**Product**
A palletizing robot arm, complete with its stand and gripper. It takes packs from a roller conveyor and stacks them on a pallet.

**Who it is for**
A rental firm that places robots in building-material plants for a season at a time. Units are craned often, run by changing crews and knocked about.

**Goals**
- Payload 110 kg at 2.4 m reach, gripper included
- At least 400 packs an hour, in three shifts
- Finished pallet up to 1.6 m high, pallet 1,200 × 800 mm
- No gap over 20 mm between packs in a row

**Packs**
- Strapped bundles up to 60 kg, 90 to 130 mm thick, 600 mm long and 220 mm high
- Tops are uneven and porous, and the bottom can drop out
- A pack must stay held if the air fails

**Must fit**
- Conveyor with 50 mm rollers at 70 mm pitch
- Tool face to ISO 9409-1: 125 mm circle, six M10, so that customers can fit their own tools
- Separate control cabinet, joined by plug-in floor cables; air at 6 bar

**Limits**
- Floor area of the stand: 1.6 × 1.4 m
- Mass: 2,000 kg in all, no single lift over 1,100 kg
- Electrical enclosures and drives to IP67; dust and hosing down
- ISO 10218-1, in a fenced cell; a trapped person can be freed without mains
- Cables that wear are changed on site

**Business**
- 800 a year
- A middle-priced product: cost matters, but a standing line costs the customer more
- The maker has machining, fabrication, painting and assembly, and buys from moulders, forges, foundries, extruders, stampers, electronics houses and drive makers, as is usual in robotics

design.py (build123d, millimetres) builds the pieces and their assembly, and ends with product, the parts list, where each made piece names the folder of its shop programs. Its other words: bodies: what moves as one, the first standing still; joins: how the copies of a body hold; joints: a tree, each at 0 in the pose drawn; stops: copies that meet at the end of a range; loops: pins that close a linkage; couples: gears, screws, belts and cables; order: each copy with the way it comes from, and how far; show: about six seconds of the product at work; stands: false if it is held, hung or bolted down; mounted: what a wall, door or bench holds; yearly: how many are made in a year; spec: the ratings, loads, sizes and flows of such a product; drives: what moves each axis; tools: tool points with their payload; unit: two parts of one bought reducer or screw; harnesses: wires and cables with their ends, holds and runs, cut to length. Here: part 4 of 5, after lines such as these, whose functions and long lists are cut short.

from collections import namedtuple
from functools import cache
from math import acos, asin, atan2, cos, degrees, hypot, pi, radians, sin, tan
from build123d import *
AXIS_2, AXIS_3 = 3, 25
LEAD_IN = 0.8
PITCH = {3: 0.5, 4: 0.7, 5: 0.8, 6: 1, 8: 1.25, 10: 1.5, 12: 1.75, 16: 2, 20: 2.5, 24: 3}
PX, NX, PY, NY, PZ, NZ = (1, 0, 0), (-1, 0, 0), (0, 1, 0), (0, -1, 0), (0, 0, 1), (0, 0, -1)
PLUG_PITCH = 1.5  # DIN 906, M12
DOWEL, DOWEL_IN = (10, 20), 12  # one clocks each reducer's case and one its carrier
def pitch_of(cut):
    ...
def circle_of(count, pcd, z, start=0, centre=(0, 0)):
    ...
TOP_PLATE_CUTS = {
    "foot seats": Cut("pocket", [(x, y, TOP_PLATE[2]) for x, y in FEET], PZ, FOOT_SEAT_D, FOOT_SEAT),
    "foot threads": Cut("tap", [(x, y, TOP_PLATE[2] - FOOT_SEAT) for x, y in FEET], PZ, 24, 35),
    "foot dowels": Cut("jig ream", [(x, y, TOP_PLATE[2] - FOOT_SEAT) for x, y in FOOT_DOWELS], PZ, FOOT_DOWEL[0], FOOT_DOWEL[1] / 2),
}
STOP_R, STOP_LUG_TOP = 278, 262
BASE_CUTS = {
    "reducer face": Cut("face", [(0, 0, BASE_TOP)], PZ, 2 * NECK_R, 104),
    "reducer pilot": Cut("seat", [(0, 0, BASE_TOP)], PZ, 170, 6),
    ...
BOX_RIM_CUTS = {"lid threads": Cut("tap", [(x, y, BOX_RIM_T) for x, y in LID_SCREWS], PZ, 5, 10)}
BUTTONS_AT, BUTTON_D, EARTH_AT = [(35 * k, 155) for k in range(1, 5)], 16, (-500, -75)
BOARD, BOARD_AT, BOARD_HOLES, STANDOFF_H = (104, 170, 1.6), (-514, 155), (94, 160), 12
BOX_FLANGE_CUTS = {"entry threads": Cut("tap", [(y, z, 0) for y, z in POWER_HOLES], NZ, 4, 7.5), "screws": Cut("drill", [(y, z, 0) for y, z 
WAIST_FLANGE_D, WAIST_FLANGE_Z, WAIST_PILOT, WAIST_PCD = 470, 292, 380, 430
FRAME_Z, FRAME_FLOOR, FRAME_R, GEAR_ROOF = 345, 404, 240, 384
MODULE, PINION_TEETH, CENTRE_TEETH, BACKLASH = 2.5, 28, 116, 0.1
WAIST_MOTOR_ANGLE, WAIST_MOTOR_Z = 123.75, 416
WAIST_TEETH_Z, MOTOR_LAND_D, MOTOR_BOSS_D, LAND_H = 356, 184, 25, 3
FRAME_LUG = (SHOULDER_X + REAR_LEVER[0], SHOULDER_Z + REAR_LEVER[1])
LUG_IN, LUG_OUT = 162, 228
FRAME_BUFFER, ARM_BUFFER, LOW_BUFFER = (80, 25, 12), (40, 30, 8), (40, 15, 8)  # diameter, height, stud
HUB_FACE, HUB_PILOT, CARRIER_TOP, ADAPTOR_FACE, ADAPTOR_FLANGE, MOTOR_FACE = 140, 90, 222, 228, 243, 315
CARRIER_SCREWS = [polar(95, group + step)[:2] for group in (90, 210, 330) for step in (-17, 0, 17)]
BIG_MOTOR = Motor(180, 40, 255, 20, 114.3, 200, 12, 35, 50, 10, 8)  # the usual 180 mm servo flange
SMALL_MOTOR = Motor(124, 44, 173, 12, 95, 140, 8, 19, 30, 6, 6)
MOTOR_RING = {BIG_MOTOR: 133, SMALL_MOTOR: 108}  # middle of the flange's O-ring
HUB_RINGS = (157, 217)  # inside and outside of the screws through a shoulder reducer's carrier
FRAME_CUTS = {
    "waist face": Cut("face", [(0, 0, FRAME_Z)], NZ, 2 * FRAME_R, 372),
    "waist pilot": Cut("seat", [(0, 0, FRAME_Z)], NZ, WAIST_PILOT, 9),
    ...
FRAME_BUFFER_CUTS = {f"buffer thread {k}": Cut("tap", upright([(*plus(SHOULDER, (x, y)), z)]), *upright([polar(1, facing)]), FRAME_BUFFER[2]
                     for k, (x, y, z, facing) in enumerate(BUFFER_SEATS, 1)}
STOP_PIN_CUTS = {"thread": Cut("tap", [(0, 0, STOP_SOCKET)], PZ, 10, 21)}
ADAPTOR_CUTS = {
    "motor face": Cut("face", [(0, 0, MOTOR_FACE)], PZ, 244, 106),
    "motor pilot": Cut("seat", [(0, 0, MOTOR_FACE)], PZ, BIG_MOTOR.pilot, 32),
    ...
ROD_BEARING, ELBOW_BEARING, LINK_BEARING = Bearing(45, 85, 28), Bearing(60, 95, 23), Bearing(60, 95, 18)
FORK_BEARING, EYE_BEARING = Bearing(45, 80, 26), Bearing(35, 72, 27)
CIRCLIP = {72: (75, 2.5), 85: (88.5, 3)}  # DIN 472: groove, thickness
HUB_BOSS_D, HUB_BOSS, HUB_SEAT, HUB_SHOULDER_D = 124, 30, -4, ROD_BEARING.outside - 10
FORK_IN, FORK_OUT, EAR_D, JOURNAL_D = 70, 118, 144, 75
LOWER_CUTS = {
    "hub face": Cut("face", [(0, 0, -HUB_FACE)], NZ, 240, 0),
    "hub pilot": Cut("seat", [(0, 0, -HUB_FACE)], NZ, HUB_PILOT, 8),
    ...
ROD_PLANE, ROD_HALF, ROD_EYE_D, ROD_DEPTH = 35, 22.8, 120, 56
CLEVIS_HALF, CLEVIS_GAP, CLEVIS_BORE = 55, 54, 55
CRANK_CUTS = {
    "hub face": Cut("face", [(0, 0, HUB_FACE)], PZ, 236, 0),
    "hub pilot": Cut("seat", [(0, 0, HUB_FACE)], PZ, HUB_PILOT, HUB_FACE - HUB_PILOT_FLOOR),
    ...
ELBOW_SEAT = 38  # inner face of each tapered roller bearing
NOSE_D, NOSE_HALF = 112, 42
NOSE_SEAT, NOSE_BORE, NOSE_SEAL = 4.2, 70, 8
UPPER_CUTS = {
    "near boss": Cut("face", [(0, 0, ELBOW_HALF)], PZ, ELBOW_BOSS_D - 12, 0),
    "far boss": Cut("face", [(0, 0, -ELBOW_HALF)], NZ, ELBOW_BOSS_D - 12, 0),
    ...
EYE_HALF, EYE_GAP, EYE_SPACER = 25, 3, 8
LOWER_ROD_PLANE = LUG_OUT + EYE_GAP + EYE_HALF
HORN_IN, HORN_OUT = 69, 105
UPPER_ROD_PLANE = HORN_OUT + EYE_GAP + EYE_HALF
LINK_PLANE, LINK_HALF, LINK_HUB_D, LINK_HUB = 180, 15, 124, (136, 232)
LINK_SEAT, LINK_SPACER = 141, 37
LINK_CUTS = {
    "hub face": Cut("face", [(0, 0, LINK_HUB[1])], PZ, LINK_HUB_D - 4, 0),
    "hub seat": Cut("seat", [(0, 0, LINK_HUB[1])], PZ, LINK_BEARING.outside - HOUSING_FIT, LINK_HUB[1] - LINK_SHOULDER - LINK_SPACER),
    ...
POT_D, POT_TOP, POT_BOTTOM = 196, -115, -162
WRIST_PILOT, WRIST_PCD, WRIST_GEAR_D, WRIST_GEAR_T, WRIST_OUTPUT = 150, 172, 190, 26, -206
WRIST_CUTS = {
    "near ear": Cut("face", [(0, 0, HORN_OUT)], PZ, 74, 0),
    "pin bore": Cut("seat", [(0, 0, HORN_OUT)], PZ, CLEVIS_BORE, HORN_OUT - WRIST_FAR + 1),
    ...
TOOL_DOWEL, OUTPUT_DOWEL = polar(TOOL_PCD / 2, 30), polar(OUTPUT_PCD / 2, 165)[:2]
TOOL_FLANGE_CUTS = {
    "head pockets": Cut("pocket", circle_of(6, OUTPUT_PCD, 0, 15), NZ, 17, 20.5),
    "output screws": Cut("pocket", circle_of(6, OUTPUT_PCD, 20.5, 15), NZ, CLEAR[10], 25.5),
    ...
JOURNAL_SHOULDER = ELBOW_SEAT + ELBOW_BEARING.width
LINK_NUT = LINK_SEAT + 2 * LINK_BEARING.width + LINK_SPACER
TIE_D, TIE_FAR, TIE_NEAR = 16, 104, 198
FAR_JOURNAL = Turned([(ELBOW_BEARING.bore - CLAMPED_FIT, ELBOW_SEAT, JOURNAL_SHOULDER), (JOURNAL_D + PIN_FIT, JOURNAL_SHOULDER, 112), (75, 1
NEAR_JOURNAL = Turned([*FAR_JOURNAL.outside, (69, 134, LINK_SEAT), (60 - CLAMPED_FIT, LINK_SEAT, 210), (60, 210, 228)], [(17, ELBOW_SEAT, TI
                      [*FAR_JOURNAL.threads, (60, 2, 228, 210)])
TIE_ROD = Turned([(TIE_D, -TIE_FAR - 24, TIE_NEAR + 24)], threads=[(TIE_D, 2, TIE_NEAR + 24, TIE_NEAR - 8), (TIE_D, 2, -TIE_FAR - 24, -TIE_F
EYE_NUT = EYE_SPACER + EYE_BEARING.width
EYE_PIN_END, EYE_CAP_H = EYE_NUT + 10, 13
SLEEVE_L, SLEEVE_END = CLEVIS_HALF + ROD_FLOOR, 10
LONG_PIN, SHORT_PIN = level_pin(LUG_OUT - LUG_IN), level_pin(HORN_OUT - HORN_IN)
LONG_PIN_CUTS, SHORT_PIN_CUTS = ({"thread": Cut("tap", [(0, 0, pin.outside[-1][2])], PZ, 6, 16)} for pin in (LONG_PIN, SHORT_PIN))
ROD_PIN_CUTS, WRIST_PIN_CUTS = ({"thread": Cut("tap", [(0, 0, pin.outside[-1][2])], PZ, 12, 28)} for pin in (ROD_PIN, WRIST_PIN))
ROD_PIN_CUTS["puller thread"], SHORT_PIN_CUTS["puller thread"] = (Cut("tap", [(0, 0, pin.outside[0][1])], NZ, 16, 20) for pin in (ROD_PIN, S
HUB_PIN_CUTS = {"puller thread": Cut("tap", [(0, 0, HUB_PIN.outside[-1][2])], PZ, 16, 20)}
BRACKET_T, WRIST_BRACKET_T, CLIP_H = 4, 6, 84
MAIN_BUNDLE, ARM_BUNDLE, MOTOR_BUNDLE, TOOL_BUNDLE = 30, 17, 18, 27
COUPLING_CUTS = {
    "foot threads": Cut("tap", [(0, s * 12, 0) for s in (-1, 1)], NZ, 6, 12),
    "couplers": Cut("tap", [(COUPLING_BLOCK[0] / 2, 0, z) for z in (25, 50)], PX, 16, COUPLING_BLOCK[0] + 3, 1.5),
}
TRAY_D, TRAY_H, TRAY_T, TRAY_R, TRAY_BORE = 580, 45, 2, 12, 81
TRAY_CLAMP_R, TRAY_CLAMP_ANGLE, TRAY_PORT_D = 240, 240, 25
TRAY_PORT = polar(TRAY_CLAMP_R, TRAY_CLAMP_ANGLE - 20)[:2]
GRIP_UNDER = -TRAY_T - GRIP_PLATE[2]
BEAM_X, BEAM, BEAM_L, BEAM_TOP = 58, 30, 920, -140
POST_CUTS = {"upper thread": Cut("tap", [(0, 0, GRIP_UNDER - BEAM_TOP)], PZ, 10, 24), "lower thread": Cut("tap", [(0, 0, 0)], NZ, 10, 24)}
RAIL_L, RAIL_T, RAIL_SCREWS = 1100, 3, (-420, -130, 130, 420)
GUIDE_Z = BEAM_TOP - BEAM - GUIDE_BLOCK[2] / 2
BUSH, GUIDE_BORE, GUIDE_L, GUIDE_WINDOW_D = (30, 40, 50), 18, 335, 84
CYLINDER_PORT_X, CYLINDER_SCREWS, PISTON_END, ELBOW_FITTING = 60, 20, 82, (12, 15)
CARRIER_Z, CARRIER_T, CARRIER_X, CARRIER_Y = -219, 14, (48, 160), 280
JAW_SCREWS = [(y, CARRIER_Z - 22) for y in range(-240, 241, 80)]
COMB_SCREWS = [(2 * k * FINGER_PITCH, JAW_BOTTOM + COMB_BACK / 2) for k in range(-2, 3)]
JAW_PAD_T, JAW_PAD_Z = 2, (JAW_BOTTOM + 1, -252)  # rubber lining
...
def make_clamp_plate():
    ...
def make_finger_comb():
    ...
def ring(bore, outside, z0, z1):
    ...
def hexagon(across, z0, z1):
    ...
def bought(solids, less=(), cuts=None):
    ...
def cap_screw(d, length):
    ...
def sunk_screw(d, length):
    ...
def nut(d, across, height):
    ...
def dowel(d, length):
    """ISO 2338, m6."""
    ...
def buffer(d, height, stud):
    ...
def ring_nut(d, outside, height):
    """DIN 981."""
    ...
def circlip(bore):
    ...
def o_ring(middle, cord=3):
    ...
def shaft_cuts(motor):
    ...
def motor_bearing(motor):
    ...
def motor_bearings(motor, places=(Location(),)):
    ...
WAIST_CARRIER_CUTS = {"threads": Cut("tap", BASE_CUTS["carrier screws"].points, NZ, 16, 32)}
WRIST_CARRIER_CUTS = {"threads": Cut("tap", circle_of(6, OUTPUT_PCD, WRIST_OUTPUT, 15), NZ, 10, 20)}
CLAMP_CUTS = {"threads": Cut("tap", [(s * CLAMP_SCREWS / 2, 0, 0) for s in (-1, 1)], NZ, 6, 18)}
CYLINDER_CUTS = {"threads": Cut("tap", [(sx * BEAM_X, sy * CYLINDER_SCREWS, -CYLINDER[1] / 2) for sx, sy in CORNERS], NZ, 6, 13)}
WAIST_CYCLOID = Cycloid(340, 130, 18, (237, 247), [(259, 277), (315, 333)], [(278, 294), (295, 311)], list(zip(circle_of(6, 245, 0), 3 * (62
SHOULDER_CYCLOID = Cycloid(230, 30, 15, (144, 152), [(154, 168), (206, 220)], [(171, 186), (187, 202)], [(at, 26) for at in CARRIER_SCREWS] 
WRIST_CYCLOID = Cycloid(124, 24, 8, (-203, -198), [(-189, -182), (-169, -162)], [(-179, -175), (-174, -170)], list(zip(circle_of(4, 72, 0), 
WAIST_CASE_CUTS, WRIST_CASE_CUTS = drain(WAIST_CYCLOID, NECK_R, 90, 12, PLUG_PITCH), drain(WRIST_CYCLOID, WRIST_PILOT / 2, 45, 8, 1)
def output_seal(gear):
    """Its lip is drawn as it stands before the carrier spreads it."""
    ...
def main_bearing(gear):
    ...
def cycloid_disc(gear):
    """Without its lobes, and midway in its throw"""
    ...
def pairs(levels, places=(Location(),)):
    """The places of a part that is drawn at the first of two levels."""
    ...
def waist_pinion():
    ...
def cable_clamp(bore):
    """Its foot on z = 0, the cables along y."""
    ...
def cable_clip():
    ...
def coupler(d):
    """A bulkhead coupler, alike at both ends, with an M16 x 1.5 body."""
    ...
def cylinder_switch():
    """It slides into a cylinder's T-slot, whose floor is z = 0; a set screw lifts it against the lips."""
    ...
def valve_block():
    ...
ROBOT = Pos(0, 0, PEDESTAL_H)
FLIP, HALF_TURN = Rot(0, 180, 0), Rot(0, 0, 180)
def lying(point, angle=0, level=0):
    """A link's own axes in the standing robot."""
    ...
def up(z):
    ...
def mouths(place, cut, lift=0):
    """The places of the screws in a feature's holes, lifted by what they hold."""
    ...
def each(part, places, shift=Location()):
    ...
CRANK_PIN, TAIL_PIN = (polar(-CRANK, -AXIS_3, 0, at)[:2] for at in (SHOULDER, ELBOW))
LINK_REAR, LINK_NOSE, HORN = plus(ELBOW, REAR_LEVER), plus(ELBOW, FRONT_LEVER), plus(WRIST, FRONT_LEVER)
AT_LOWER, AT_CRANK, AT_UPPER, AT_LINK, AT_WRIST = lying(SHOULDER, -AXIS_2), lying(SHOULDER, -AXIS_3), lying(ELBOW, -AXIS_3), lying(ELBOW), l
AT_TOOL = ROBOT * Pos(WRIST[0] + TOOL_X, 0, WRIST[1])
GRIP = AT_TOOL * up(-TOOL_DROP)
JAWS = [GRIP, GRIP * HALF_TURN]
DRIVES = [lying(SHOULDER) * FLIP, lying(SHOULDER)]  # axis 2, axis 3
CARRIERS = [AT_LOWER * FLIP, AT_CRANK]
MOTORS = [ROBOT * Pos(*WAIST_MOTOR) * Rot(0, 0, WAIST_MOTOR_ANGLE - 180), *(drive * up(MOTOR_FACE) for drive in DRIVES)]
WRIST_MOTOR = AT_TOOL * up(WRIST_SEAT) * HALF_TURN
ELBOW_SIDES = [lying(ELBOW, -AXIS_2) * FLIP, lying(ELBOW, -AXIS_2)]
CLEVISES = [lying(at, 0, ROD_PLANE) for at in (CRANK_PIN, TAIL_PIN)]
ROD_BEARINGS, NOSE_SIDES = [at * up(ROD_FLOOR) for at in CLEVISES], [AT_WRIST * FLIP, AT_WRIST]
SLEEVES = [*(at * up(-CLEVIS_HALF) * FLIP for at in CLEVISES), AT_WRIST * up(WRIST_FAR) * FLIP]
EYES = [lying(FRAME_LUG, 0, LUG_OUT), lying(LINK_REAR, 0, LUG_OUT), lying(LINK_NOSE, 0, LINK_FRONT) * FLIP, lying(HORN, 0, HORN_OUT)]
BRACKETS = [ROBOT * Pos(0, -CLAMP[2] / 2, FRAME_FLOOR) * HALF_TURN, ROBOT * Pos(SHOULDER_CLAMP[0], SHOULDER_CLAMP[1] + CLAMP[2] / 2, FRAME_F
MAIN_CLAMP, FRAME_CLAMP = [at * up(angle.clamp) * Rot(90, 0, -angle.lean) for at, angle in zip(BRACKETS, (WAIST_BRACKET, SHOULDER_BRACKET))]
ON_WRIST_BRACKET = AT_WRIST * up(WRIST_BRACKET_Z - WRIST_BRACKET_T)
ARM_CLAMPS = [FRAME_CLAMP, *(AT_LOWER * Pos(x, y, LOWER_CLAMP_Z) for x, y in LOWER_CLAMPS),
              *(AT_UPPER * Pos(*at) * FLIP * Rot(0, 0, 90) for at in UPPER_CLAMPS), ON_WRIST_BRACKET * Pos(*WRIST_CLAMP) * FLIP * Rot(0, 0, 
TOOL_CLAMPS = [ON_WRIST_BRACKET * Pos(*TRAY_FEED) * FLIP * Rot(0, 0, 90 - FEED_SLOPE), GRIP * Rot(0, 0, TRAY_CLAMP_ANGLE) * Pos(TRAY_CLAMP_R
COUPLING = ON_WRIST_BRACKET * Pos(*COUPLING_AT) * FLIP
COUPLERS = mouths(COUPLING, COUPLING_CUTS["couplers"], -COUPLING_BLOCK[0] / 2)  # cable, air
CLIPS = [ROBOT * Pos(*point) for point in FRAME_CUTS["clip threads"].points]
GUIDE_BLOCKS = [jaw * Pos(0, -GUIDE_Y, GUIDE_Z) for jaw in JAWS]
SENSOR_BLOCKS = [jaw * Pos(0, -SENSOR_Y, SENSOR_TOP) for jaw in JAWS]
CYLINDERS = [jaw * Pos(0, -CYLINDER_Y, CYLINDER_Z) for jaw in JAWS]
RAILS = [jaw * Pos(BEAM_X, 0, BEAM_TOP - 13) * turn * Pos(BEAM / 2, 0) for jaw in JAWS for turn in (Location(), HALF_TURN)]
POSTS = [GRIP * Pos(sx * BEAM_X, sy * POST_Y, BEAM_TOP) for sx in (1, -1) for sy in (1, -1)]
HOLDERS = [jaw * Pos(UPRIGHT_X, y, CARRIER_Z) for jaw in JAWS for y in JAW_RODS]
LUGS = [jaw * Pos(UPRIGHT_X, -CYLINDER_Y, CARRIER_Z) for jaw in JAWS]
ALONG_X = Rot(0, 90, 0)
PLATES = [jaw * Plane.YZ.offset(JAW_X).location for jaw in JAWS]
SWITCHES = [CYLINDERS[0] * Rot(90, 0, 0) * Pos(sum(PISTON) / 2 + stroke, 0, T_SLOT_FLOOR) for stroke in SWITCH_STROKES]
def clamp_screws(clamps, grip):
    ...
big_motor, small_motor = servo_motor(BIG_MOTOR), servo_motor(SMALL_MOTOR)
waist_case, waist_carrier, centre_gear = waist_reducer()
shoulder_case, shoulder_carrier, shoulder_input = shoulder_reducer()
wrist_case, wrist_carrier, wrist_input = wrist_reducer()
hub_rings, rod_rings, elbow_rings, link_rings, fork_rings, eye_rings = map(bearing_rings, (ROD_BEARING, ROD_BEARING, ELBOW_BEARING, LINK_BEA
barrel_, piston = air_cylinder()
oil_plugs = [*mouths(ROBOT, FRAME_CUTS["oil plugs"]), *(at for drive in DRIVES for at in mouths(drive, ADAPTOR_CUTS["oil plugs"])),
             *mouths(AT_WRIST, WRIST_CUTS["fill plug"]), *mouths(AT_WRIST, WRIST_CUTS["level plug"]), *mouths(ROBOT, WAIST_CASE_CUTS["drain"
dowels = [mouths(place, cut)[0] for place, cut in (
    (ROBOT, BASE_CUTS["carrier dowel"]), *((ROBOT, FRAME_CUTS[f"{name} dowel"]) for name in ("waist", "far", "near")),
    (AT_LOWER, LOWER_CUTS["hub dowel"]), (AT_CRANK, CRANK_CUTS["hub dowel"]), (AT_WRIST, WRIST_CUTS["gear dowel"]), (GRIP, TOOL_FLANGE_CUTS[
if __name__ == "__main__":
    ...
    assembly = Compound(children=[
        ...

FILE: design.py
        ROBOT * waist_case,  # Waist reducer case-1
        ROBOT * waist_carrier,  # Waist reducer carrier-1
        ROBOT * output_seal(WAIST_CYCLOID),  # Waist output seal-1
        *each(main_bearing(WAIST_CYCLOID), pairs(WAIST_CYCLOID.bearings, [ROBOT])),  # Waist main bearing
        *each(cycloid_disc(WAIST_CYCLOID), pairs(WAIST_CYCLOID.discs, [ROBOT])),  # Waist cycloid disc
        ROBOT * Rot(0, 0, WAIST_MOTOR_ANGLE + 180 / CENTRE_TEETH) * centre_gear,  # Centre gear-1
        ROBOT * up(FRAME_Z - 1.2) * o_ring(398),  # Waist O-ring-1
        *each(cap_screw(16, 60), mouths(ROBOT, BASE_CUTS["screw seats"], -1)),  # Base screw
        *each(cap_screw(12, 75), mouths(ROBOT, FRAME_CUTS["waist threads"], FRAME_Z - WAIST_FLANGE_Z)),  # Waist screw
        ROBOT * make_frame(),  # Frame-1
        ROBOT * up(GEAR_ROOF) * ring(120, 140.2, 0, 12),  # Waist seal-1
        ROBOT * Pos(STOP_R, 0, FRAME_Z) * make_stop_pin(),  # Stop pin-1
        ROBOT * Pos(STOP_R, 0, FRAME_FLOOR) * sunk_screw(10, 30),  # Stop screw-1
        *each(dowel(*DOWEL), dowels, up(-DOWEL_IN)),  # Reducer dowel
        MOTORS[0] * up(WAIST_TEETH_Z - WAIST_MOTOR_Z) * waist_pinion(),  # Waist pinion-1
        MOTORS[0] * up(WAIST_TEETH_Z - WAIST_MOTOR_Z) * FLIP * sunk_screw(8, 30),  # Pinion screw-1
        *each(big_motor[0], MOTORS),  # Motor housing
        *each(big_motor[1], MOTORS),  # Motor stator
        *each(big_motor[2], MOTORS),  # Motor rotor
        *each(big_motor[3], MOTORS),  # Motor brake
        *each(big_motor[4], MOTORS),  # Motor resolver
        *each(big_motor[5], MOTORS),  # Motor cover
        *each(motor_bearing(BIG_MOTOR), motor_bearings(BIG_MOTOR, MOTORS)),  # Motor bearing
        *each(o_ring(MOTOR_RING[BIG_MOTOR]), MOTORS, up(1.2)),  # Motor O-ring
        *each(cap_screw(12, 35), [motor * Pos(*at) for motor in MOTORS for at in circle_of(4, BIG_MOTOR.pcd, BIG_MOTOR.flange, 45)]),  # Motor screw
        *each(bought([rod(12, -10, 0)], [hexagon(6, -5, 0)]), oil_plugs),  # Oil plug

        *each(shoulder_case, DRIVES),  # Shoulder reducer case
        *each(shoulder_carrier, CARRIERS),  # Shoulder reducer carrier
        *each(output_seal(SHOULDER_CYCLOID), DRIVES),  # Shoulder output seal
        *each(main_bearing(SHOULDER_CYCLOID), pairs(SHOULDER_CYCLOID.bearings, DRIVES)),  # Shoulder main bearing
        *each(cycloid_disc(SHOULDER_CYCLOID), pairs(SHOULDER_CYCLOID.discs, CARRIERS)),  # Shoulder cycloid disc
        *each(shoulder_input, DRIVES),  # Shoulder input gear
        *each(cap_screw(8, 60), DRIVES, up(CARRIER_TOP + 2) * FLIP),  # Shoulder gear screw
        *each(cap_screw(16, 110), [carrier * Pos(x, y, CARRIER_TOP) for carrier in CARRIERS for x, y in CARRIER_SCREWS]),  # Hub screw
        *each(o_ring(HUB_RINGS[0], 2), CARRIERS, up(HUB_FACE + 0.8)),  # Inner hub O-ring
        *each(o_ring(HUB_RINGS[1], 2), CARRIERS, up(HUB_FACE + 0.8)),  # Outer hub O-ring
        *each(o_ring(268), DRIVES, up(ADAPTOR_FACE - 1.2)),  # Adaptor O-ring
        *each(make_motor_adaptor(), DRIVES),  # Motor adaptor
        *each(cap_screw(12, 60), [at for drive in DRIVES for at in mouths(drive, ADAPTOR_CUTS["screw seats"], -1)]),  # Shoulder screw
        AT_LOWER * make_lower_arm(),  # Lower arm-1
        AT_CRANK * make_crank(),  # Crank-1
        AT_CRANK * make_hub_pin(),  # Hub pin-1
        AT_CRANK * up(HUB_SEAT) * hub_rings[0],  # Hub bearing inner-1
        AT_LOWER * up(HUB_SEAT) * hub_rings[1],  # Hub bearing outer-1
        *each(buffer(*FRAME_BUFFER), [at for cut in FRAME_BUFFER_CUTS.values() for at in mouths(ROBOT, cut)]),  # Frame buffer
        mouths(AT_LOWER, LOWER_BUFFER_CUTS["crank buffer"])[0] * buffer(*ARM_BUFFER),  # Buffer-1
        mouths(AT_LOWER, LOWER_BUFFER_CUTS["tail buffer"])[0] * buffer(*LOW_BUFFER),  # Tail buffer-1

        AT_UPPER * make_upper_arm(),  # Upper arm-1
        mouths(AT_UPPER, UPPER_CUTS["nipple thread"])[0] * bought([rod(8, -6, 0), hexagon(9, 0, 3), rod(5, 3, 6), rod(6.5, 6, 10)]),  # Grease nipple-1
        ELBOW_SIDES[1] * make_elbow_spacer(),  # Elbow spacer-1
        *each(elbow_rings[0], ELBOW_SIDES, up(ELBOW_SEAT)),  # Elbow bearing inner
        *each(elbow_rings[1], ELBOW_SIDES, up(ELBOW_SEAT)),  # Elbow bearing outer
        *each(ring(JOURNAL_D, ELBOW_BEARING.outside + 0.2, 0, 7), ELBOW_SIDES, up(JOURNAL_SHOULDER)),  # Elbow seal
        ELBOW_SIDES[0] * make_far_journal(),  # Far journal-1
        ELBOW_SIDES[1] * make_near_journal(),  # Near journal-1
        AT_LINK * make_tie_rod(),  # Tie rod-1
        *each(bought([nut(16, 24, 14.8), ring(16, 22, 14.8, 19.6)]), [ELBOW_SIDES[0] * up(TIE_FAR), ELBOW_SIDES[1] * up(TIE_NEAR)]),  # Tie nut
        *each(ring_nut(75, 98, 13), ELBOW_SIDES, up(FORK_OUT)),  # Journal nut
        ELBOW_SIDES[0] * up(FORK_OUT) * make_elbow_cap(),  # Elbow cap-1
        *each(cap_screw(5, 30), mouths(AT_LOWER, LOWER_CUTS["cap threads"], 22)),  # Elbow cap screw

        lying(CRANK_PIN, 90 - AXIS_2, ROD_PLANE) * make_drive_rod(),  # Drive rod-1
        *each(rod_rings[0], ROD_BEARINGS),  # Rod bearing inner
        *each(rod_rings[1], ROD_BEARINGS),  # Rod bearing outer
        *each(make_thrust_washer(), [at * side for side in (Location(), FLIP) for at in CLEVISES], up(ROD_HALF)),  # Thrust washer
        *each(fork_rings[0], NOSE_SIDES, up(NOSE_SEAT)),  # Fork bearing inner
        *each(fork_rings[1], NOSE_SIDES, up(NOSE_SEAT)),  # Fork bearing outer
        AT_WRIST * make_fork_spacer(),  # Fork spacer-1
        *each(ring(CLEVIS_BORE - 0.1, FORK_BEARING.outside + 0.2, -NOSE_SEAL, 0), NOSE_SIDES, up(NOSE_HALF - LEAD_IN)),  # Fork seal
        *each(circlip(85), [*(at * up(ROD_BEARING.width) for at in ROD_BEARINGS), AT_LOWER * up(HUB_SEAT + ROD_BEARING.width)]),  # Fork circlip
        *each(make_rod_pin(), CLEVISES, up(CLEVIS_HALF) * FLIP),  # Rod pin
        AT_WRIST * up(HORN_OUT) * FLIP * make_wrist_pin(),  # Wrist pin-1
        *each(make_pin_sleeve(), SLEEVES),  # Pin sleeve
        *each(sunk_screw(12, 35), SLEEVES, up(SLEEVE_END)),  # Pin screw

        AT_LINK * make_triangular_link(),  # Triangular link-1
        *each(link_rings[0], [AT_LINK * up(LINK_SEAT), AT_LINK * up(LINK_NUT - LINK_BEARING.width)]),  # Link bearing inner
        *each(link_rings[1], [AT_LINK * up(LINK_SEAT), AT_LINK * up(LINK_NUT - LINK_BEARING.width)]),  # Link bearing outer
        AT_LINK * up(LINK_SEAT + LINK_BEARING.width) * make_link_spacer(),  # Link spacer-1
        AT_LINK * up(LINK_NUT) * ring_nut(60, 80, 11),  # Link nut-1
        AT_LINK * up(LINK_HUB[1]) * make_link_cap(),  # Link cap-1
        *each(sunk_screw(4, 16), mouths(AT_LINK, LINK_CUTS["cap threads"], 6)),  # Link cap screw
        lying(FRAME_LUG, 90 - AXIS_2, LOWER_ROD_PLANE) * make_lower_levelling_rod(),  # Lower levelling rod-1
        lying(LINK_NOSE, -AXIS_3, UPPER_ROD_PLANE) * make_upper_levelling_rod(),  # Upper levelling rod-1
        *each(make_long_pin(), EYES[:2], up(LUG_IN - LUG_OUT)),  # Long pin
        *each(make_short_pin(), EYES[2:], up(HORN_IN - HORN_OUT)),  # Short pin
        *each(make_eye_spacer(), EYES),  # Eye spacer
        *each(eye_rings[0], EYES, up(EYE_SPACER)),  # Eye bearing inner
        *each(eye_rings[1], EYES, up(EYE_SPACER)),  # Eye bearing outer
        *each(circlip(72), EYES, up(EYE_NUT)),  # Eye circlip
        *each(ring_nut(35, 52, 8), EYES, up(EYE_NUT)),  # Eye nut
        *each(make_eye_cap(), EYES, up(EYE_PIN_END)),  # Eye cap
        *each(sunk_screw(6, 25), EYES, up(EYE_PIN_END + EYE_CAP_H)),  # Eye cap screw

        AT_WRIST * make_wrist_housing(),  # Wrist housing-1
        AT_TOOL * wrist_case,  # Wrist reducer case-1
        AT_TOOL * wrist_carrier,  # Wrist reducer carrier-1
        mouths(AT_TOOL, WRIST_CASE_CUTS["drain"])[0] * bought([rod(8, -8, 0)], [hexagon(4, -4, 0)]),  # Drain plug-1
        AT_TOOL * output_seal(WRIST_CYCLOID),  # Wrist output seal-1
        *each(main_bearing(WRIST_CYCLOID), pairs(WRIST_CYCLOID.bearings, [AT_TOOL])),  # Wrist main bearing
        *each(cycloid_disc(WRIST_CYCLOID), pairs(WRIST_CYCLOID.discs, [AT_TOOL])),  # Wrist cycloid disc
        AT_TOOL * HALF_TURN * wrist_input,  # Wrist input gear-1
        AT_TOOL * up(POT_BOTTOM + 2) * FLIP * cap_screw(6, 30),  # Wrist gear screw-1
        AT_TOOL * up(POT_BOTTOM - 0.8) * o_ring(157, 2),  # Wrist O-ring-1
        *each(cap_screw(8, 45), mouths(AT_WRIST, WRIST_CUTS["gear threads"], WRIST_GEAR_T)),  # Wrist screw
        WRIST_MOTOR * small_motor[0],  # Wrist motor housing-1
        WRIST_MOTOR * small_motor[1],  # Wrist motor stator-1
        WRIST_MOTOR * small_motor[2],  # Wrist motor rotor-1
        WRIST_MOTOR * small_motor[3],  # Wrist motor brake-1
        WRIST_MOTOR * small_motor[4],  # Wrist motor resolver-1
        WRIST_MOTOR * small_motor[5],  # Wrist motor cover-1
        *each(motor_bearing(SMALL_MOTOR), motor_bearings(SMALL_MOTOR, [WRIST_MOTOR])),  # Wrist motor bearing
        WRIST_MOTOR * up(1.2) * o_ring(MOTOR_RING[SMALL_MOTOR]),  # Wrist motor O-ring-1
        *each(cap_screw(8, 25), mouths(AT_WRIST, WRIST_CUTS["motor threads"], SMALL_MOTOR.flange)),  # Wrist motor screw
        GRIP * make_tool_flange(),  # Tool flange-1
        *each(cap_screw(10, 40), mouths(GRIP, TOOL_FLANGE_CUTS["output screws"])),  # Flange screw

        BRACKETS[0] * make_waist_bracket(),  # Waist bracket-1
        BRACKETS[1] * make_shoulder_bracket(),  # Shoulder bracket-1
        ON_WRIST_BRACKET * make_wrist_bracket(),  # Wrist bracket-1
        COUPLING * make_coupling_block(),  # Coupling block-1
        *each(cap_screw(6, 16), mouths(COUPLING, COUPLING_CUTS["foot threads"], WRIST_BRACKET_T)),  # Coupling screw
        COUPLERS[0] * coupler(12),  # Cable coupler-1
        COUPLERS[1] * coupler(14),  # Air coupler-1
        *each(cap_screw(6, 12), mouths(ROBOT, FRAME_CUTS["bracket threads"], BRACKET_T)),  # Bracket screw
        *each(cap_screw(6, 20), mouths(AT_WRIST, WRIST_CUTS["bracket threads"], WRIST_BRACKET_T)),  # Wrist bracket screw
        MAIN_CLAMP * cable_clamp(MAIN_BUNDLE),  # Main clamp-1
        *each(cable_clamp(ARM_BUNDLE), ARM_CLAMPS),  # Arm clamp
        *each(cable_clamp(TOOL_BUNDLE), TOOL_CLAMPS),  # Tool clamp
        *each(cable_clip(), CLIPS),  # Cable clip
        *each(cap_screw(6, 16), clamp_screws([MAIN_CLAMP, FRAME_CLAMP], BRACKET_T) + clamp_screws([ARM_CLAMPS[5], TOOL_CLAMPS[0]], WRIST_BRACKET_T) + clamp_screws(TOOL_CLAMPS[1:], TRAY_T)),  # Clamp screw
        *each(cap_screw(6, 50), mouths(AT_LOWER, LOWER_CUTS["clamp screws"])),  # Lower clamp screw
        *each(cap_screw(6, 40), mouths(AT_UPPER, UPPER_CUTS["inner clamp screws"])),  # Inner clamp screw
        *each(cap_screw(6, 150), mouths(AT_UPPER, UPPER_CUTS["outer clamp screws"])),  # Outer clamp screw

        GRIP * make_hose_tray(),  # Hose tray-1
        GRIP * Pos(*TRAY_PORT) * bought([ring(20, 31, -TRAY_T - 2, 2)], [ring(TRAY_PORT_D, 32, -TRAY_T, 0)]),  # Tray grommet-1
        GRIP * up(GRIP_UNDER) * make_gripper_plate(),  # Gripper plate-1
        GRIP * up(-TRAY_T) * make_tool_pilot(),  # Tool pilot-1
        GRIP * Pos(*TOOL_DOWEL[:2], -20) * dowel(10, 30),  # Tool dowel-1
        *each(cap_screw(10, 40), mouths(GRIP, TOOL_FLANGE_CUTS["tool threads"], -GRIP_UNDER)),  # Tool screw
        *each(make_post(), POSTS),  # Post
        *each(sunk_screw(10, 40), POSTS, up(-BEAM_TOP - TRAY_T)),  # Upper post screw
        *each(cap_screw(10, 50), POSTS, up(-BEAM) * FLIP),  # Lower post screw
        *each(make_beam(), JAWS, Pos(BEAM_X, 0, BEAM_TOP)),  # Beam
        *each(make_rail(), RAILS),  # Rail
        *each(cap_screw(6, 16), [at for rail in RAILS for at in mouths(rail, RAIL_CUTS["screws"], -RAIL_T)], FLIP),  # Rail screw
        *each(make_guide_block(), GUIDE_BLOCKS),  # Guide block
        *each(sunk_screw(8, 45), [at for guide in GUIDE_BLOCKS for at in mouths(guide, GUIDE_BLOCK_CUTS["threads"], BEAM)]),  # Block screw
        *each(ring(BUSH[0] + 0.04, BUSH[1] + 0.04, -BUSH[2], 0), [at for guide in GUIDE_BLOCKS for end in BUSH_ENDS for at in mouths(guide, GUIDE_BLOCK_CUTS[f"{end} seats"])]),  # Guide bush
        *each(make_sensor_block(), SENSOR_BLOCKS),  # Sensor block

        *each(cap_screw(6, 45), [at for holder in SENSOR_BLOCKS for at in mouths(holder, SENSOR_BLOCK_CUTS["screws"])]),  # Sensor block screw
        SENSOR_BLOCKS[0] * bought([rod(12, -40, 0), hexagon(17, 0, 4), rod(10, 0, 10)]),  # Product sensor-1
        *each(barrel_, CYLINDERS),  # Cylinder
        *each(piston, CYLINDERS),  # Piston
        *each(cylinder_switch(), SWITCHES),  # Cylinder switch
        *each(bought([rod(3, -5, 0)], [hexagon(1.5, -2, 0)]), SWITCHES, up(SWITCH[2])),  # Switch screw
        *each(cap_screw(6, 40), [at for cylinder in CYLINDERS for at in mouths(cylinder, CYLINDER_CUTS["threads"], BEAM)]),  # Cylinder screw
        *each(make_push_rod(), CYLINDERS, ALONG_X * up(PISTON_END)),  # Push rod
        *each(make_jaw_carrier(), JAWS),  # Jaw carrier
        *each(make_rod_holder(), HOLDERS),  # Rod holder
        *each(make_jaw_lug(), LUGS),  # Jaw lug
        *each(cap_screw(8, 30), [at for jaw in JAWS for at in mouths(jaw, CARRIER_CUTS["upright screws"], -CARRIER_T)], FLIP),  # Upright screw
        *each(make_guide_rod(), HOLDERS, up(GUIDE_Z - CARRIER_Z) * ALONG_X * up(HOLDER[0] / 2 - GUIDE_L)),  # Guide rod
        *each(cap_screw(8, 35), [at for lug in LUGS for at in mouths(lug, LUG_CUTS["rod screw"])]),  # Push rod screw
        *each(make_jaw_rack(), JAWS, up(RACK_Z)),  # Jaw rack
        *each(ring(*RACK_SPACER[:2], 0, RACK_SPACER[2]), [at for jaw in JAWS for at in mouths(jaw, CARRIER_CUTS["rack screws"])]),  # Rack washer
        *each(cap_screw(8, 35), [at for jaw in JAWS for at in mouths(jaw, CARRIER_CUTS["rack screws"], -CARRIER_T)], FLIP),  # Rack screw
        GRIP * up(BEAM_TOP - BEAM) * make_pinion_bridge(),  # Pinion bridge-1
        *each(sunk_screw(8, 45), JAWS, Pos(BEAM_X, 0, BEAM_TOP)),  # Bridge screw
        GRIP * up(RACK_Z) * make_jaw_pinion(),  # Jaw pinion-1
        GRIP * up(RACK_Z) * ring(SYNC_BUSH[0] + 0.06, SYNC_BUSH[1] + 0.04, 0, SYNC_BUSH[2]),  # Pinion bush-1
        GRIP * up(RACK_Z) * bought([rod(24, -11, 0), rod(SYNC_BUSH[0], 0, RACK_T), rod(12, RACK_T, RACK_T + 18)], [hexagon(8, -11, -5)]),  # Pivot screw-1
        *each(make_clamp_plate(), PLATES),  # Clamp plate
        *each(make_jaw_pad(), PLATES, up(-JAW_PAD_T)),  # Jaw pad
        *each(sunk_screw(8, 25), [at for place in PLATES for at in mouths(place, JAW_CUTS["screws"])]),  # Jaw screw
        *each(make_finger_comb(), JAWS),  # Finger comb
        *each(sunk_screw(5, 12), [at for jaw in JAWS for at in mouths(jaw, COMB_CUTS["screws"])]),  # Comb screw
        GRIP * Pos(0, VALVE_Y, GRIP_UNDER) * valve_block(),  # Valve block-1
        *each(cap_screw(5, 40), mouths(GRIP * up(GRIP_UNDER), GRIP_PLATE_CUTS["valve threads"], VALVE[2])),  # Valve screw
    ])


# ================================================================ product
def some(name, first, last=None):
    """Copies 1 to first, or first to last."""
    return [f"{name}-{k}" for k in (range(first, last + 1) if last else range(1, first + 1))]


def share(name, count, k):
    """The k-th set of count copies."""
    return some(name, count * (k - 1) + 1, count * k)


def nth(k, *names):
    return [f"{name}-{k}" for name in names]


def spot(place, x=0, y=0, z=0):
    return [round(v, 3) for v in (place * Pos(x, y, z)).position]


def way(place, direction=PZ):
    return [round(v, 6) for v in (place * Pos(*direction)).position - place.position]


def put(copies, start=None, travel=150):
    step = {"put": [copies] if isinstance(copies, str) else copies}
    return step | {"from": start, "travel": travel} if start else step


def group(name, *steps):
    return {"group": name, "steps": list(steps)}


def thread(d, pitch, z0, z1, male=True):
    return {"male": male, "d": d, "pitch": pitch, "from": [0, 0, z0], "to": [0, 0, z1]}


def tapped(cuts):
    return [{"male": False, "d": cut.d, "pitch": pitch_of(cut), "from": list(point), "to": list(Vector(point) - Vector(cut.up) * cut.depth)}
            for cut in cuts.values() if cut.kind == "tap" for point in cut.points]


WHITE, GREY, RED, GREEN, SILVER, BLACK_STEEL = "#f4f3ec paint", "#7e8285 paint", "#a3141c paint", "#4fcf55 paint", "aluminium", "blackened steel"
IRON, A356, S235, CRMO, AL = "ductile iron", "aluminium A356", "mild steel S235", "alloy steel 42CrMo4", "aluminium 6061-T6"
S355 = "structural steel S355"  # in its cold-forming grade S355MC, which bends at one thickness
# 42CrMo4 comes as quenched and tempered bar. The foam is closed-cell EPDM.
MADE = {
    "Floor plate": (S235, GREY), "Top plate": (S235, GREY, tapped(TOP_PLATE_CUTS)), "Leg": (S235, GREY), "Centre tube": (S235, GREY), "Web": (S235, GREY), "Gusset": (S235, GREY),
    "Base": (IRON, WHITE, tapped(BASE_CUTS)), "Frame": (IRON, WHITE, tapped(FRAME_CUTS | FRAME_BUFFER_CUTS)), "Motor adaptor": (IRON, WHITE, tapped(ADAPTOR_CUTS)),
    "Lower arm": (IRON, WHITE, tapped(LOWER_CUTS | LOWER_BUFFER_CUTS)), "Crank": (IRON, WHITE, tapped(CRANK_CUTS)), "Drive rod": (IRON, WHITE), "Upper arm": (IRON, WHITE, tapped(UPPER_CUTS)),
    "Triangular link": (A356, WHITE, tapped(LINK_CUTS)), "Lower levelling rod": (A356, WHITE), "Upper levelling rod": (A356, WHITE), "Wrist housing": (A356, WHITE, tapped(WRIST_CUTS)),
    "Box wall": (S235, WHITE), "Box neck": (S235, WHITE), "Box floor": (S235, WHITE), "Box rim": (S235, WHITE, tapped(BOX_RIM_CUTS)), "Box flange": (S235, WHITE, tapped(BOX_FLANGE_CUTS)), "Box lid": (S235, WHITE),
    "Lid gasket": ("foam", "dark grey rubber"), "Measuring board": ("FR4", "green plastic"), "Cable sleeve": ("acetal (POM)", "white plastic"),
    "Waist bracket": (S355, WHITE), "Shoulder bracket": (S355, WHITE), "Wrist bracket": (S355, WHITE),
    "Stop pin": (S355, WHITE, tapped(STOP_PIN_CUTS)), "Hub pin": (CRMO, BLACK_STEEL, tapped(HUB_PIN_CUTS)),
    **{name: (CRMO, BLACK_STEEL, [thread(*t) for t in piece.threads]) for name, piece in (("Far journal", FAR_JOURNAL), ("Near journal", NEAR_JOURNAL), ("Tie rod", TIE_ROD))},
    **{name: (CRMO, WHITE, [thread(*pin.threads[0]), *tapped(cuts)]) for name, pin, cuts in (("Long pin", LONG_PIN, LONG_PIN_CUTS), ("Short pin", SHORT_PIN, SHORT_PIN_CUTS))},
    "Rod pin": (CRMO, WHITE, tapped(ROD_PIN_CUTS)), "Wrist pin": (CRMO, WHITE, tapped(WRIST_PIN_CUTS)), "Pin sleeve": (CRMO, WHITE),
    "Link spacer": (CRMO, BLACK_STEEL), "Eye spacer": (CRMO, BLACK_STEEL), "Elbow cap": (AL, WHITE), "Link cap": (AL, WHITE), "Eye cap": (AL, WHITE),
    "Tool flange": (CRMO, WHITE, tapped(TOOL_FLANGE_CUTS)), "Hose tray": ("aluminium 5052-H32", "#e6e5d8 paint"), "Gripper plate": (AL, WHITE, tapped(GRIP_PLATE_CUTS)),
    "Tool pilot": (AL, SILVER), "Post": (AL, SILVER, tapped(POST_CUTS)), "Beam": (AL, RED, tapped(BEAM_CUTS)), "Rail": ("aluminium 6063-T6", SILVER),
    "Guide block": (AL, RED, tapped(GUIDE_BLOCK_CUTS)), "Sensor block": (AL, WHITE, tapped(SENSOR_BLOCK_CUTS)), "Guide rod": ("hardened shaft steel", "steel"),
    "Rod holder": (AL, SILVER, tapped(HOLDER_CUTS)), "Jaw lug": (AL, WHITE, tapped(LUG_CUTS)), "Push rod": (AL, GREEN, tapped(PUSH_ROD_CUTS)),
    "Jaw carrier": (AL, WHITE, tapped(CARRIER_CUTS)), "Clamp plate": (AL, "#e6e5d8 paint", tapped(JAW_CUTS)),
    "Jaw pad": ("rubber NBR", "light grey rubber"), "Jaw rack": ("steel C45", BLACK_STEEL, tapped(RACK_CUTS)), "Jaw pinion": ("steel C45", BLACK_STEEL),
    "Pinion bridge": (AL, SILVER, tapped(BRIDGE_CUTS)),
    "Fork spacer": (CRMO, BLACK_STEEL), "Elbow spacer": (CRMO, BLACK_STEEL), "Thrust washer": ("acetal (POM)", "white plastic"), "Base cover": (S235, WHITE),
    "Finger comb": (S355, WHITE), "Cover liner": ("acetal (POM)", "white plastic"), "Hatch cover": (S235, WHITE), "Coupling block": (AL, SILVER, tapped(COUPLING_CUTS)),
}
# Screws of reducers, motors and flange are class 12.9, the rest 8.8; all on the moving robot go in with threadlocker, the socket's with sealant
STANDARD = {
    "Foot bolt": "ISO4017 M24x80", "Foot washer": "ISO7089 M24", "Sleeve screw": "ISO4762 M6x16", "Box screw": "ISO4017 M8x25", "Lid screw": "ISO7380 M5x12",
    "Socket screw": "ISO4762 M4x12", "Socket nut": "ISO4032 M4", "Bulkhead nut": "ISO4035 M20x1.5", "Board screw": "ISO4762 M3x8",
    "Base screw": "ISO4762 M16x60", "Waist screw": "ISO4762 M12x75", "Motor screw": "ISO4762 M12x35", "Hub screw": "ISO4762 M16x110", "Shoulder screw": "ISO4762 M12x60",
    "Tie nut": "ISO7040 M16", "Elbow cap screw": "ISO4762 M5x30", "Pin screw": "ISO10642 M12x35", "Link cap screw": "ISO10642 M4x16",
    "Wrist screw": "ISO4762 M8x45", "Wrist motor screw": "ISO4762 M8x25", "Flange screw": "ISO4762 M10x40", "Bracket screw": "ISO4762 M6x12",
    "Clamp screw": "ISO4762 M6x16", "Lower clamp screw": "ISO4762 M6x50", "Inner clamp screw": "ISO4762 M6x40", "Outer clamp screw": "ISO4762 M6x150",
    "Tool dowel": "ISO2338 10x30", "Tool screw": "ISO4762 M10x40", "Upper post screw": "ISO10642 M10x40", "Lower post screw": "ISO4762 M10x50", "Rail screw": "ISO4762 M6x16",
    "Block screw": "ISO10642 M8x45", "Sensor block screw": "ISO4762 M6x45", "Cylinder screw": "ISO4762 M6x40", "Upright screw": "ISO4762 M8x30",
    "Comb screw": "ISO10642 M5x12", "Push rod screw": "ISO4762 M8x35", "Jaw screw": "ISO10642 M8x25", "Valve screw": "ISO4762 M5x40",
    "Shoulder gear screw": "ISO4762 M8x60", "Wrist gear screw": "ISO4762 M6x30", "Wrist bracket screw": "ISO4762 M6x20", "Eye cap screw": "ISO10642 M6x25",
    "Entry screw": "ISO4762 M4x25", "Button nut": "ISO4035 M16x1", "Earth nut": "ISO4032 M6", "Pinion screw": "ISO10642 M8x30",
    "Reducer dowel": "ISO2338 10x20", "Sync pin": "ISO2338 6x50", "Stop screw": "ISO10642 M10x30", "Cover screw": "ISO4762 M6x12",
    "Coupling screw": "ISO4762 M6x16", "Rack screw": "ISO4762 M8x35", "Bridge screw": "ISO10642 M8x45", "Hatch screw": "ISO7380 M6x12", "Switch screw": "ISO4026 M3x5",
}
PAINTED_OVER = ("Waist screw", "Motor screw", "Shoulder screw", "Elbow cap screw", "Pin screw", "Link cap screw", "Eye cap screw", "Wrist screw", "Wrist motor screw")
O_RINGS = {"Waist O-ring": "395x3", "Motor O-ring": "130x3", "Adaptor O-ring": "265x3", "Wrist O-ring": "155x2", "Wrist motor O-ring": "105x3",
           "Inner hub O-ring": "155x2", "Outer hub O-ring": "215x2"}
MOTOR_PARTS = ("housing", "stator", "rotor", "brake", "resolver", "cover")


def item(name, grams, finish="steel", material="steel", **more):
    return {"bought": name, "grams": grams, "finish": finish, "material": material, **more}


def motor_items(prefix, motor, name, grams):
    items = {f"{prefix} {part}": item(name, g, finish) for part, g, finish in zip(MOTOR_PARTS, grams, (WHITE, "copper", "steel", BLACK_STEEL, "steel", WHITE))}
    items[f"{prefix} rotor"]["threads"] = tapped(shaft_cuts(motor))
    return items | {f"{prefix} bearing": item(name, grams[-1])}


def reducer_items(prefix, name, grams, cuts, ports):
    case, carrier, seal, main, disc = grams
    return {f"{prefix} reducer case": item(name, case, WHITE, threads=tapped(ports)), f"{prefix} reducer carrier": item(name, carrier, threads=tapped(cuts)),
            f"{prefix} output seal": item(name, seal, "black rubber", "rubber FKM"), f"{prefix} main bearing": item(name, main), f"{prefix} cycloid disc": item(name, disc)}


def bearing_items(prefix, name, grams):
    return {f"{prefix} bearing inner": item(name, round(0.35 * grams)), f"{prefix} bearing outer": item(name, round(0.65 * grams))}


# Reducers and wrist motor are bought with flanges, ports and hole patterns to the robot maker's order; ratios and ratings are their catalogue class's
WAIST_GEAR = "hollow cycloidal reducer of the RV-320C class, 35.61:1, 3136 N m, with main bearings, output seal and centre gear"
SHOULDER_GEAR = "cycloidal reducer of the RV-320E class, 171:1, 3136 N m, with main bearings, output seal and input gear"
WRIST_GEAR = "cycloidal reducer of the RV-40E class, 57:1, 412 N m, with main bearings, output seal and input gear"
SPHERICAL = "sealed spherical roller bearing BS2-2209-2RS, 98 kN static"
AIR_CYLINDER = "double-acting compact air cylinder 63 x 80, 10 bar, bottom tapped, with magnetic piston and swivel elbows"
UNITS = {
    **motor_items("Motor", BIG_MOTOR, "AC servo motor 400 V 5.5 kW, 35 N m, 87 N m peak, 19 A, to 4000 rpm, with 24 V brake of 60 N m, resolver, thermistor and shaft key", (5500, 10500, 5500, 3000, 300, 700, 290)),
    **motor_items("Wrist motor", SMALL_MOTOR, "AC servo motor 400 V 1.5 kW, 5.5 N m, 16.5 N m peak, 4 A, to 4000 rpm, with 24 V brake, resolver, thermistor and shaft key", (1800, 2900, 1400, 900, 200, 200, 60)),
    **reducer_items("Waist", WAIST_GEAR, (30000, 28000, 200, 2600, 8000), WAIST_CARRIER_CUTS, WAIST_CASE_CUTS), "Centre gear": item(WAIST_GEAR, 10000),
    # It comes from the reducer's maker, like the other three input gears, matched to the centre gear; it runs at 13 m/s.
    "Waist pinion": item("input spur gear, module 2.5, 28 teeth, case-hardened to 60 HRC, flanks ground to ISO 1328 grade 5, keyed bore 35", 900),
    **reducer_items("Shoulder", SHOULDER_GEAR, (15900, 18500, 100, 1200, 3700), {}, {}), "Shoulder input gear": item(SHOULDER_GEAR, 550),
    **reducer_items("Wrist", WRIST_GEAR, (3900, 4200, 20, 180, 300), WRIST_CARRIER_CUTS, WRIST_CASE_CUTS), "Wrist input gear": item(WRIST_GEAR, 200),
    **bearing_items("Rod", SPHERICAL, 700), **bearing_items("Hub", SPHERICAL, 700),
    **bearing_items("Elbow", "tapered roller bearing 32012 X", 600), **bearing_items("Link", "sealed ball bearing 6012-2RS C3", 420),
    **bearing_items("Fork", "tapered roller bearing 33109", 550), **bearing_items("Eye", "double-row angular contact bearing 3207-2RS C3", 440),
    **{f"{name} circlip": item(f"circlip DIN 472 {bore} x {CIRCLIP[bore][1]}", g, BLACK_STEEL, "spring steel", flexible=True) for name, bore, g in (("Fork", 85, 28), ("Eye", 72, 18))},
    **{f"{name} nut": item(f"bearing nut DIN 981 {size}, set with threadlocker", g, threads=[thread(d, pitch, 0, h, False)])
       for name, size, d, pitch, h, g in (("Journal", "KM15", 75, 2, 13, 280), ("Link", "KM12", 60, 2, 11, 170), ("Eye", "KM7", 35, 1.5, 8, 65))},
    "Waist seal": item("radial lip seal 120 x 140 x 12", 80, "black rubber", "rubber FKM"), "Elbow seal": item("radial lip seal 75 x 95 x 7", 25, "black rubber", "rubber FKM"),
    "Fork seal": item("radial lip seal 55 x 80 x 8", 35, "black rubber", "rubber FKM"),
    "Oil plug": item("taper plug DIN 906 M12 x 1.5, coated with sealant", 6, WHITE, threads=[thread(12, PLUG_PITCH, 0, -10)]),
    **{name: item(f"polyurethane buffer {d} x {height} with M8 stud", g, "light grey rubber", "rubber", threads=[thread(8, 1.25, 0, -12)])
       for name, (d, height, _), g in (("Buffer", ARM_BUFFER, 60), ("Tail buffer", LOW_BUFFER, 40))},
    "Frame buffer": item("polyurethane buffer 80 x 25, 92 Shore A, with M12 stud", 250, "light grey rubber", "rubber", threads=[thread(12, 1.75, 0, -18)]),
    "Drain plug": item("taper plug DIN 906 M8 x 1, coated with sealant", 2, WHITE, threads=[thread(8, 1, 0, -8)]),
    "Grease nipple": item("grease nipple DIN 71412 A M8 x 1", 4, "zinc steel", threads=[thread(8, 1, 0, -6)]),  # old grease leaves under the elbow seals' lips
    "Cable coupler": item("M12 bulkhead coupler, 8 poles, 30 V 2 A, IP67", 30, "nickel", "brass", threads=[thread(16, 1.5, 6, -6)]),
    "Air coupler": item("bulkhead push-in union M16 x 1.5 for 8 mm hose", 30, "nickel", "brass", threads=[thread(16, 1.5, 6, -6)]),
    "Pivot screw": item("shoulder screw ISO 7379 16 x 20, M12", 80, BLACK_STEEL, threads=[thread(12, 1.75, RACK_T, RACK_T + 18)]),
    **{f"{name} clamp": item(f"two-piece cable clamp DIN 3015 group 4 with tapped plate and {bore} mm rubber insert", 110, "light grey plastic", threads=tapped(CLAMP_CUTS))
       for name, bore in (("Main", MAIN_BUNDLE), ("Arm", ARM_BUNDLE), ("Tool", TOOL_BUNDLE))},
    "Cable clip": item("two-piece stand-off cable clip with M6 stud and screwed strap", 90, "zinc steel", threads=[thread(6, 1, 0, -9)]),
    "Power socket": item("heavy-duty bulkhead socket, size 16 B, with flange gasket and modular insert, 500 V, 12 poles of 50 A, 5 of 20 A, earth and a screen frame", 250, "light grey paint", "aluminium"),
    "Signal socket": item("M23 bulkhead socket, 12 poles, 160 V 7 A, with O-ring", 60, "nickel", "brass", threads=[thread(20, 1.5, 0, -16)]),
    "Tool socket": item("M17 bulkhead socket, 8 poles, 60 V 3.6 A, with O-ring", 45, "nickel", "brass", threads=[thread(20, 1.5, 0, -16)]),
    "Air inlet": item("bulkhead push-in fitting M20 x 1.5 for 8 mm hose, with O-ring", 55, "nickel", "brass", threads=[thread(20, 1.5, 0, -16)]),
    "Rescue socket": item("M12 T-coded bulkhead inlet, 63 V 12 A, with O-ring, tight when unplugged", 35, "nickel", "brass", threads=[thread(20, 1.5, 0, -16)]),
    "Cable entry": item("split EMC cable entry, size 16 B, IP68, with gasket, strain relief and conductive slit grommets that bond each screen all round", 260, "nickel", "aluminium"),
    "Brake button": item("momentary push-button switch 16 mm, IP67, 24 V 5 A, with guard collar and O-ring", 18, "nickel", "brass", threads=[thread(BUTTON_D, 1, 0, -20)]),
    "Earth stud": item("flanged earthing weld stud M6", 7, "zinc steel", "mild steel S235", threads=[thread(6, 1, 13, 4)]),
    "Standoff": item("blind self-clinching standoff M3 x 12", 1, "zinc steel", threads=[thread(3, 0.5, STANDOFF_H, 3, False)]),
    "Lid spacer": item("spacer washer 5.3 x 10 x 2", 1, "zinc steel"),
    "Tray grommet": item("grommet 20 x 25 x 2", 3, "light grey rubber", "rubber"),
    "Sleeve washer": item("large washer ISO 7093, 6.4 x 18 x 1.6", 3, "zinc steel"),
    "Rack washer": item("thick washer DIN 7349, 8.4 x 21 x 4", 9, "zinc steel"),
    "Foot dowel": item("hardened locating pin, round head 15.9 x 20 with tapered nose, shank 16 m6", 58),
    "Diamond dowel": item("hardened locating pin, diamond head 15.9 x 20 with tapered nose, shank 16 m6", 52),
    "Cylinder switch": item("magnetic cylinder sensor for T-slot, 24 V PNP, window taught within 50 mm, with lead", 2, "black plastic", "PA6", threads=[thread(3, PITCH[3], SWITCH[2], SWITCH_PLAY, False)]),
    "Guide bush": item("sealed drawn-cup linear ball bearing KH 3050 PP, 30 x 40 x 50, 2700 N static", 95), "Pinion bush": item("sintered bronze bush 16 x 20 x 16", 13, "bronze", "sintered bronze"),
    "Cylinder": item(AIR_CYLINDER, 1000, SILVER, "aluminium", threads=tapped(CYLINDER_CUTS)),
    # The cylinders are ordered with a coarse rod thread.
    "Piston": item(AIR_CYLINDER, 330, "chrome", threads=[{"male": True, "d": 12, "pitch": 1.75, "from": [PISTON_END, 0, 0], "to": [PISTON_END + 15, 0, 0]}]),
    "Valve block": item("valve terminal: 5/3 closed-centre solenoid valve 24 V 2 W, check valve, pressure switch, exhaust throttles and three sensor inputs", 950, "#cfc9bb paint", "aluminium"),
    "Product sensor": item("diffuse photoelectric sensor M12 x 1, 24 V PNP, with lead", 40, "nickel", "brass", threads=[thread(12, 1, 0, -40)]),
}


def motor_copies(k, prefix="Motor", without=None):
    return [f"{prefix} {part}-{k}" for part in MOTOR_PARTS if part != without] + share(f"{prefix} bearing", 2, k)


def case_copies(prefix, k=1):
    return [*nth(k, f"{prefix} reducer case", f"{prefix} output seal"), *share(f"{prefix} main bearing", 2, k)]


def carrier_copies(prefix, k=1):
    return [f"{prefix} reducer carrier-{k}", *share(f"{prefix} cycloid disc", 2, k)]


def hub_o_rings(k):
    return nth(k, "Inner hub O-ring", "Outer hub O-ring")


def reducer_copies(prefix, k=1):
    return case_copies(prefix, k) + carrier_copies(prefix, k)


def eye_pin(k):
    """What stands on the boss at the k-th levelling pivot."""
    return [f"Long pin-{k}" if k < 3 else f"Short pin-{k - 2}", *nth(k, "Eye spacer", "Eye bearing inner", "Eye nut", "Eye cap", "Eye cap screw")]


def eye_parts(*pivots):
    return [copy for k in pivots for copy in nth(k, "Eye bearing outer", "Eye circlip")]


def jaw_copies(k):
    return [*nth(k, "Jaw carrier", "Clamp plate", "Jaw pad", "Finger comb", "Jaw rack", "Jaw lug", "Piston", "Push rod", "Push rod screw"), *share("Rod holder", 2, k), *share("Guide rod", 2, k),
            *share("Upright screw", 12, k), *share("Jaw screw", len(JAW_SCREWS), k), *share("Comb screw", len(COMB_SCREWS), k), *share("Rack washer", 2, k), *share("Rack screw", 2, k)]


BODIES = {
    "base": ["Floor plate-1", "Base-1"],
    "frame": ["Frame-1", *case_copies("Waist"), *nth(1, "Waist O-ring", "Waist seal", "Stop pin", "Stop screw", "Waist bracket", "Shoulder bracket", "Arm clamp", "Main clamp"),
              *some("Waist screw", 16), *(copy for k in (1, 2, 3) for copy in motor_copies(k, without="rotor")), *some("Motor O-ring", 3), *some("Motor screw", 12), *some("Oil plug", 6),
              *case_copies("Shoulder", 1), *case_copies("Shoulder", 2), *some("Adaptor O-ring", 2), *some("Motor adaptor", 2), *some("Shoulder screw", 32), *eye_pin(1),
              *some("Bracket screw", 4), *some("Clamp screw", 4), *some("Cable clip", 2), *some("Frame buffer", 4), *some("Reducer dowel", 2, 4), "Oil plug-9"],
    "centre gear": ["Centre gear-1"],
    "rotor 1": nth(1, "Motor rotor", "Waist pinion", "Pinion screw"),
    "rotor 2": ["Motor rotor-2", *nth(1, "Shoulder input gear", "Shoulder gear screw")],
    "rotor 3": ["Motor rotor-3", *nth(2, "Shoulder input gear", "Shoulder gear screw")],
    "lower arm": [*carrier_copies("Shoulder", 1), *nth(1, "Lower arm", "Elbow spacer", "Far journal", "Near journal", "Tie rod", "Elbow cap", "Link spacer", "Link nut", "Buffer", "Tail buffer"),
                  *some("Hub screw", 9), *some("Elbow bearing inner", 2), *some("Tie nut", 2), *some("Journal nut", 2), *some("Elbow cap screw", 3), *some("Link bearing inner", 2),
                  *some("Arm clamp", 2, 3), *some("Lower clamp screw", 4), *hub_o_rings(1), "Reducer dowel-5", "Hub bearing outer-1", "Fork circlip-3"],
    "crank": [*nth(1, "Crank", "Hub pin", "Hub bearing inner", "Rod pin", "Pin sleeve", "Pin screw", "Rod bearing inner"), "Reducer dowel-6", *carrier_copies("Shoulder", 2), *share("Hub screw", 9, 2), *hub_o_rings(2)],
    "drive rod": ["Drive rod-1", *some("Rod bearing outer", 2), *some("Fork circlip", 2), *some("Thrust washer", 4)],
    "upper arm": ["Upper arm-1", "Grease nipple-1", *some("Elbow bearing outer", 2), *some("Elbow seal", 2), *nth(2, "Rod pin", "Pin sleeve", "Pin screw", "Rod bearing inner"),
                  *some("Fork bearing outer", 2), *some("Fork seal", 2), *some("Arm clamp", 4, 5), *some("Inner clamp screw", 2), *some("Outer clamp screw", 2)],
    "lower rod": ["Lower levelling rod-1", *eye_parts(1, 2)],
    "link": ["Triangular link-1", "Link cap-1", *some("Link bearing outer", 2), *some("Link cap screw", 4), *eye_pin(2), *eye_pin(3)],
    "upper rod": ["Upper levelling rod-1", *eye_parts(3, 4)],
    "wrist": [*case_copies("Wrist"), *nth(1, "Wrist housing", "Wrist pin", "Wrist O-ring", "Wrist motor O-ring", "Wrist bracket", "Tool clamp"), *nth(3, "Pin sleeve", "Pin screw"),
              *some("Fork bearing inner", 2), "Fork spacer-1", *eye_pin(4), *some("Wrist screw", 8), *motor_copies(1, "Wrist motor", "rotor"), *some("Wrist motor screw", 4), *some("Oil plug", 7, 8),
              "Arm clamp-6", *some("Wrist bracket screw", 2), *some("Clamp screw", 5, 8), "Reducer dowel-7", *nth(1, "Drain plug", "Coupling block", "Cable coupler", "Air coupler"),
              *some("Coupling screw", 2)],
    "rotor 4": nth(1, "Wrist motor rotor", "Wrist input gear", "Wrist gear screw"),
    "tool": [*carrier_copies("Wrist"), *nth(1, "Tool flange", "Hose tray", "Gripper plate", "Tool pilot", "Tool dowel", "Product sensor", "Valve block"), "Tool clamp-2",
             "Tray grommet-1", *some("Clamp screw", 9, 10), *some("Flange screw", 6), *some("Tool screw", 6), *some("Post", 4), *some("Upper post screw", 4), *some("Lower post screw", 4),
             *some("Beam", 2), *some("Rail", 4), *some("Rail screw", 16), *some("Guide block", 2), *some("Block screw", 8), *some("Guide bush", 8), *some("Sensor block", 2),
             *some("Sensor block screw", 4), *some("Cylinder", 2), *some("Cylinder screw", 8), *some("Valve screw", 4), "Reducer dowel-8",
             *nth(1, "Pinion bridge", "Pivot screw"), *some("Cylinder switch", 2), *some("Switch screw", 2), *some("Bridge screw", 2)],
    "jaw pinion": nth(1, "Jaw pinion", "Pinion bush"),
    "front jaw": jaw_copies(1),
    "rear jaw": jaw_copies(2),
}

WELDS = [  # MIG fillet welds, tight all round on the box; the earth stud is stud-welded
    *((piece, deck) for piece in (*some("Leg", 4), *some("Web", 4), "Centre tube-1") for deck in ("Floor plate-1", "Top plate-1")),
    *((f"Web-{k}", other) for k in range(1, 5) for other in (f"Leg-{k}", "Centre tube-1")),
    *((f"Gusset-{k}", other) for k in range(1, 9) for other in (f"Leg-{(k + 1) // 2}", "Floor plate-1")),
    *((side, deck) for side in ("Box wall-1", "Box flange-1", *some("Box neck", 2)) for deck in nth(1, "Box floor", "Box rim")),
    *((neck, other) for neck in some("Box neck", 2) for other in nth(1, "Box wall", "Box flange")), ("Earth stud-1", "Box floor-1"),
]
EYE_BOSSES = ["Frame-1", "Triangular link-1", "Triangular link-1", "Wrist housing-1"]
EYE_RODS = 2 * ["Lower levelling rod-1"] + 2 * ["Upper levelling rod-1"]
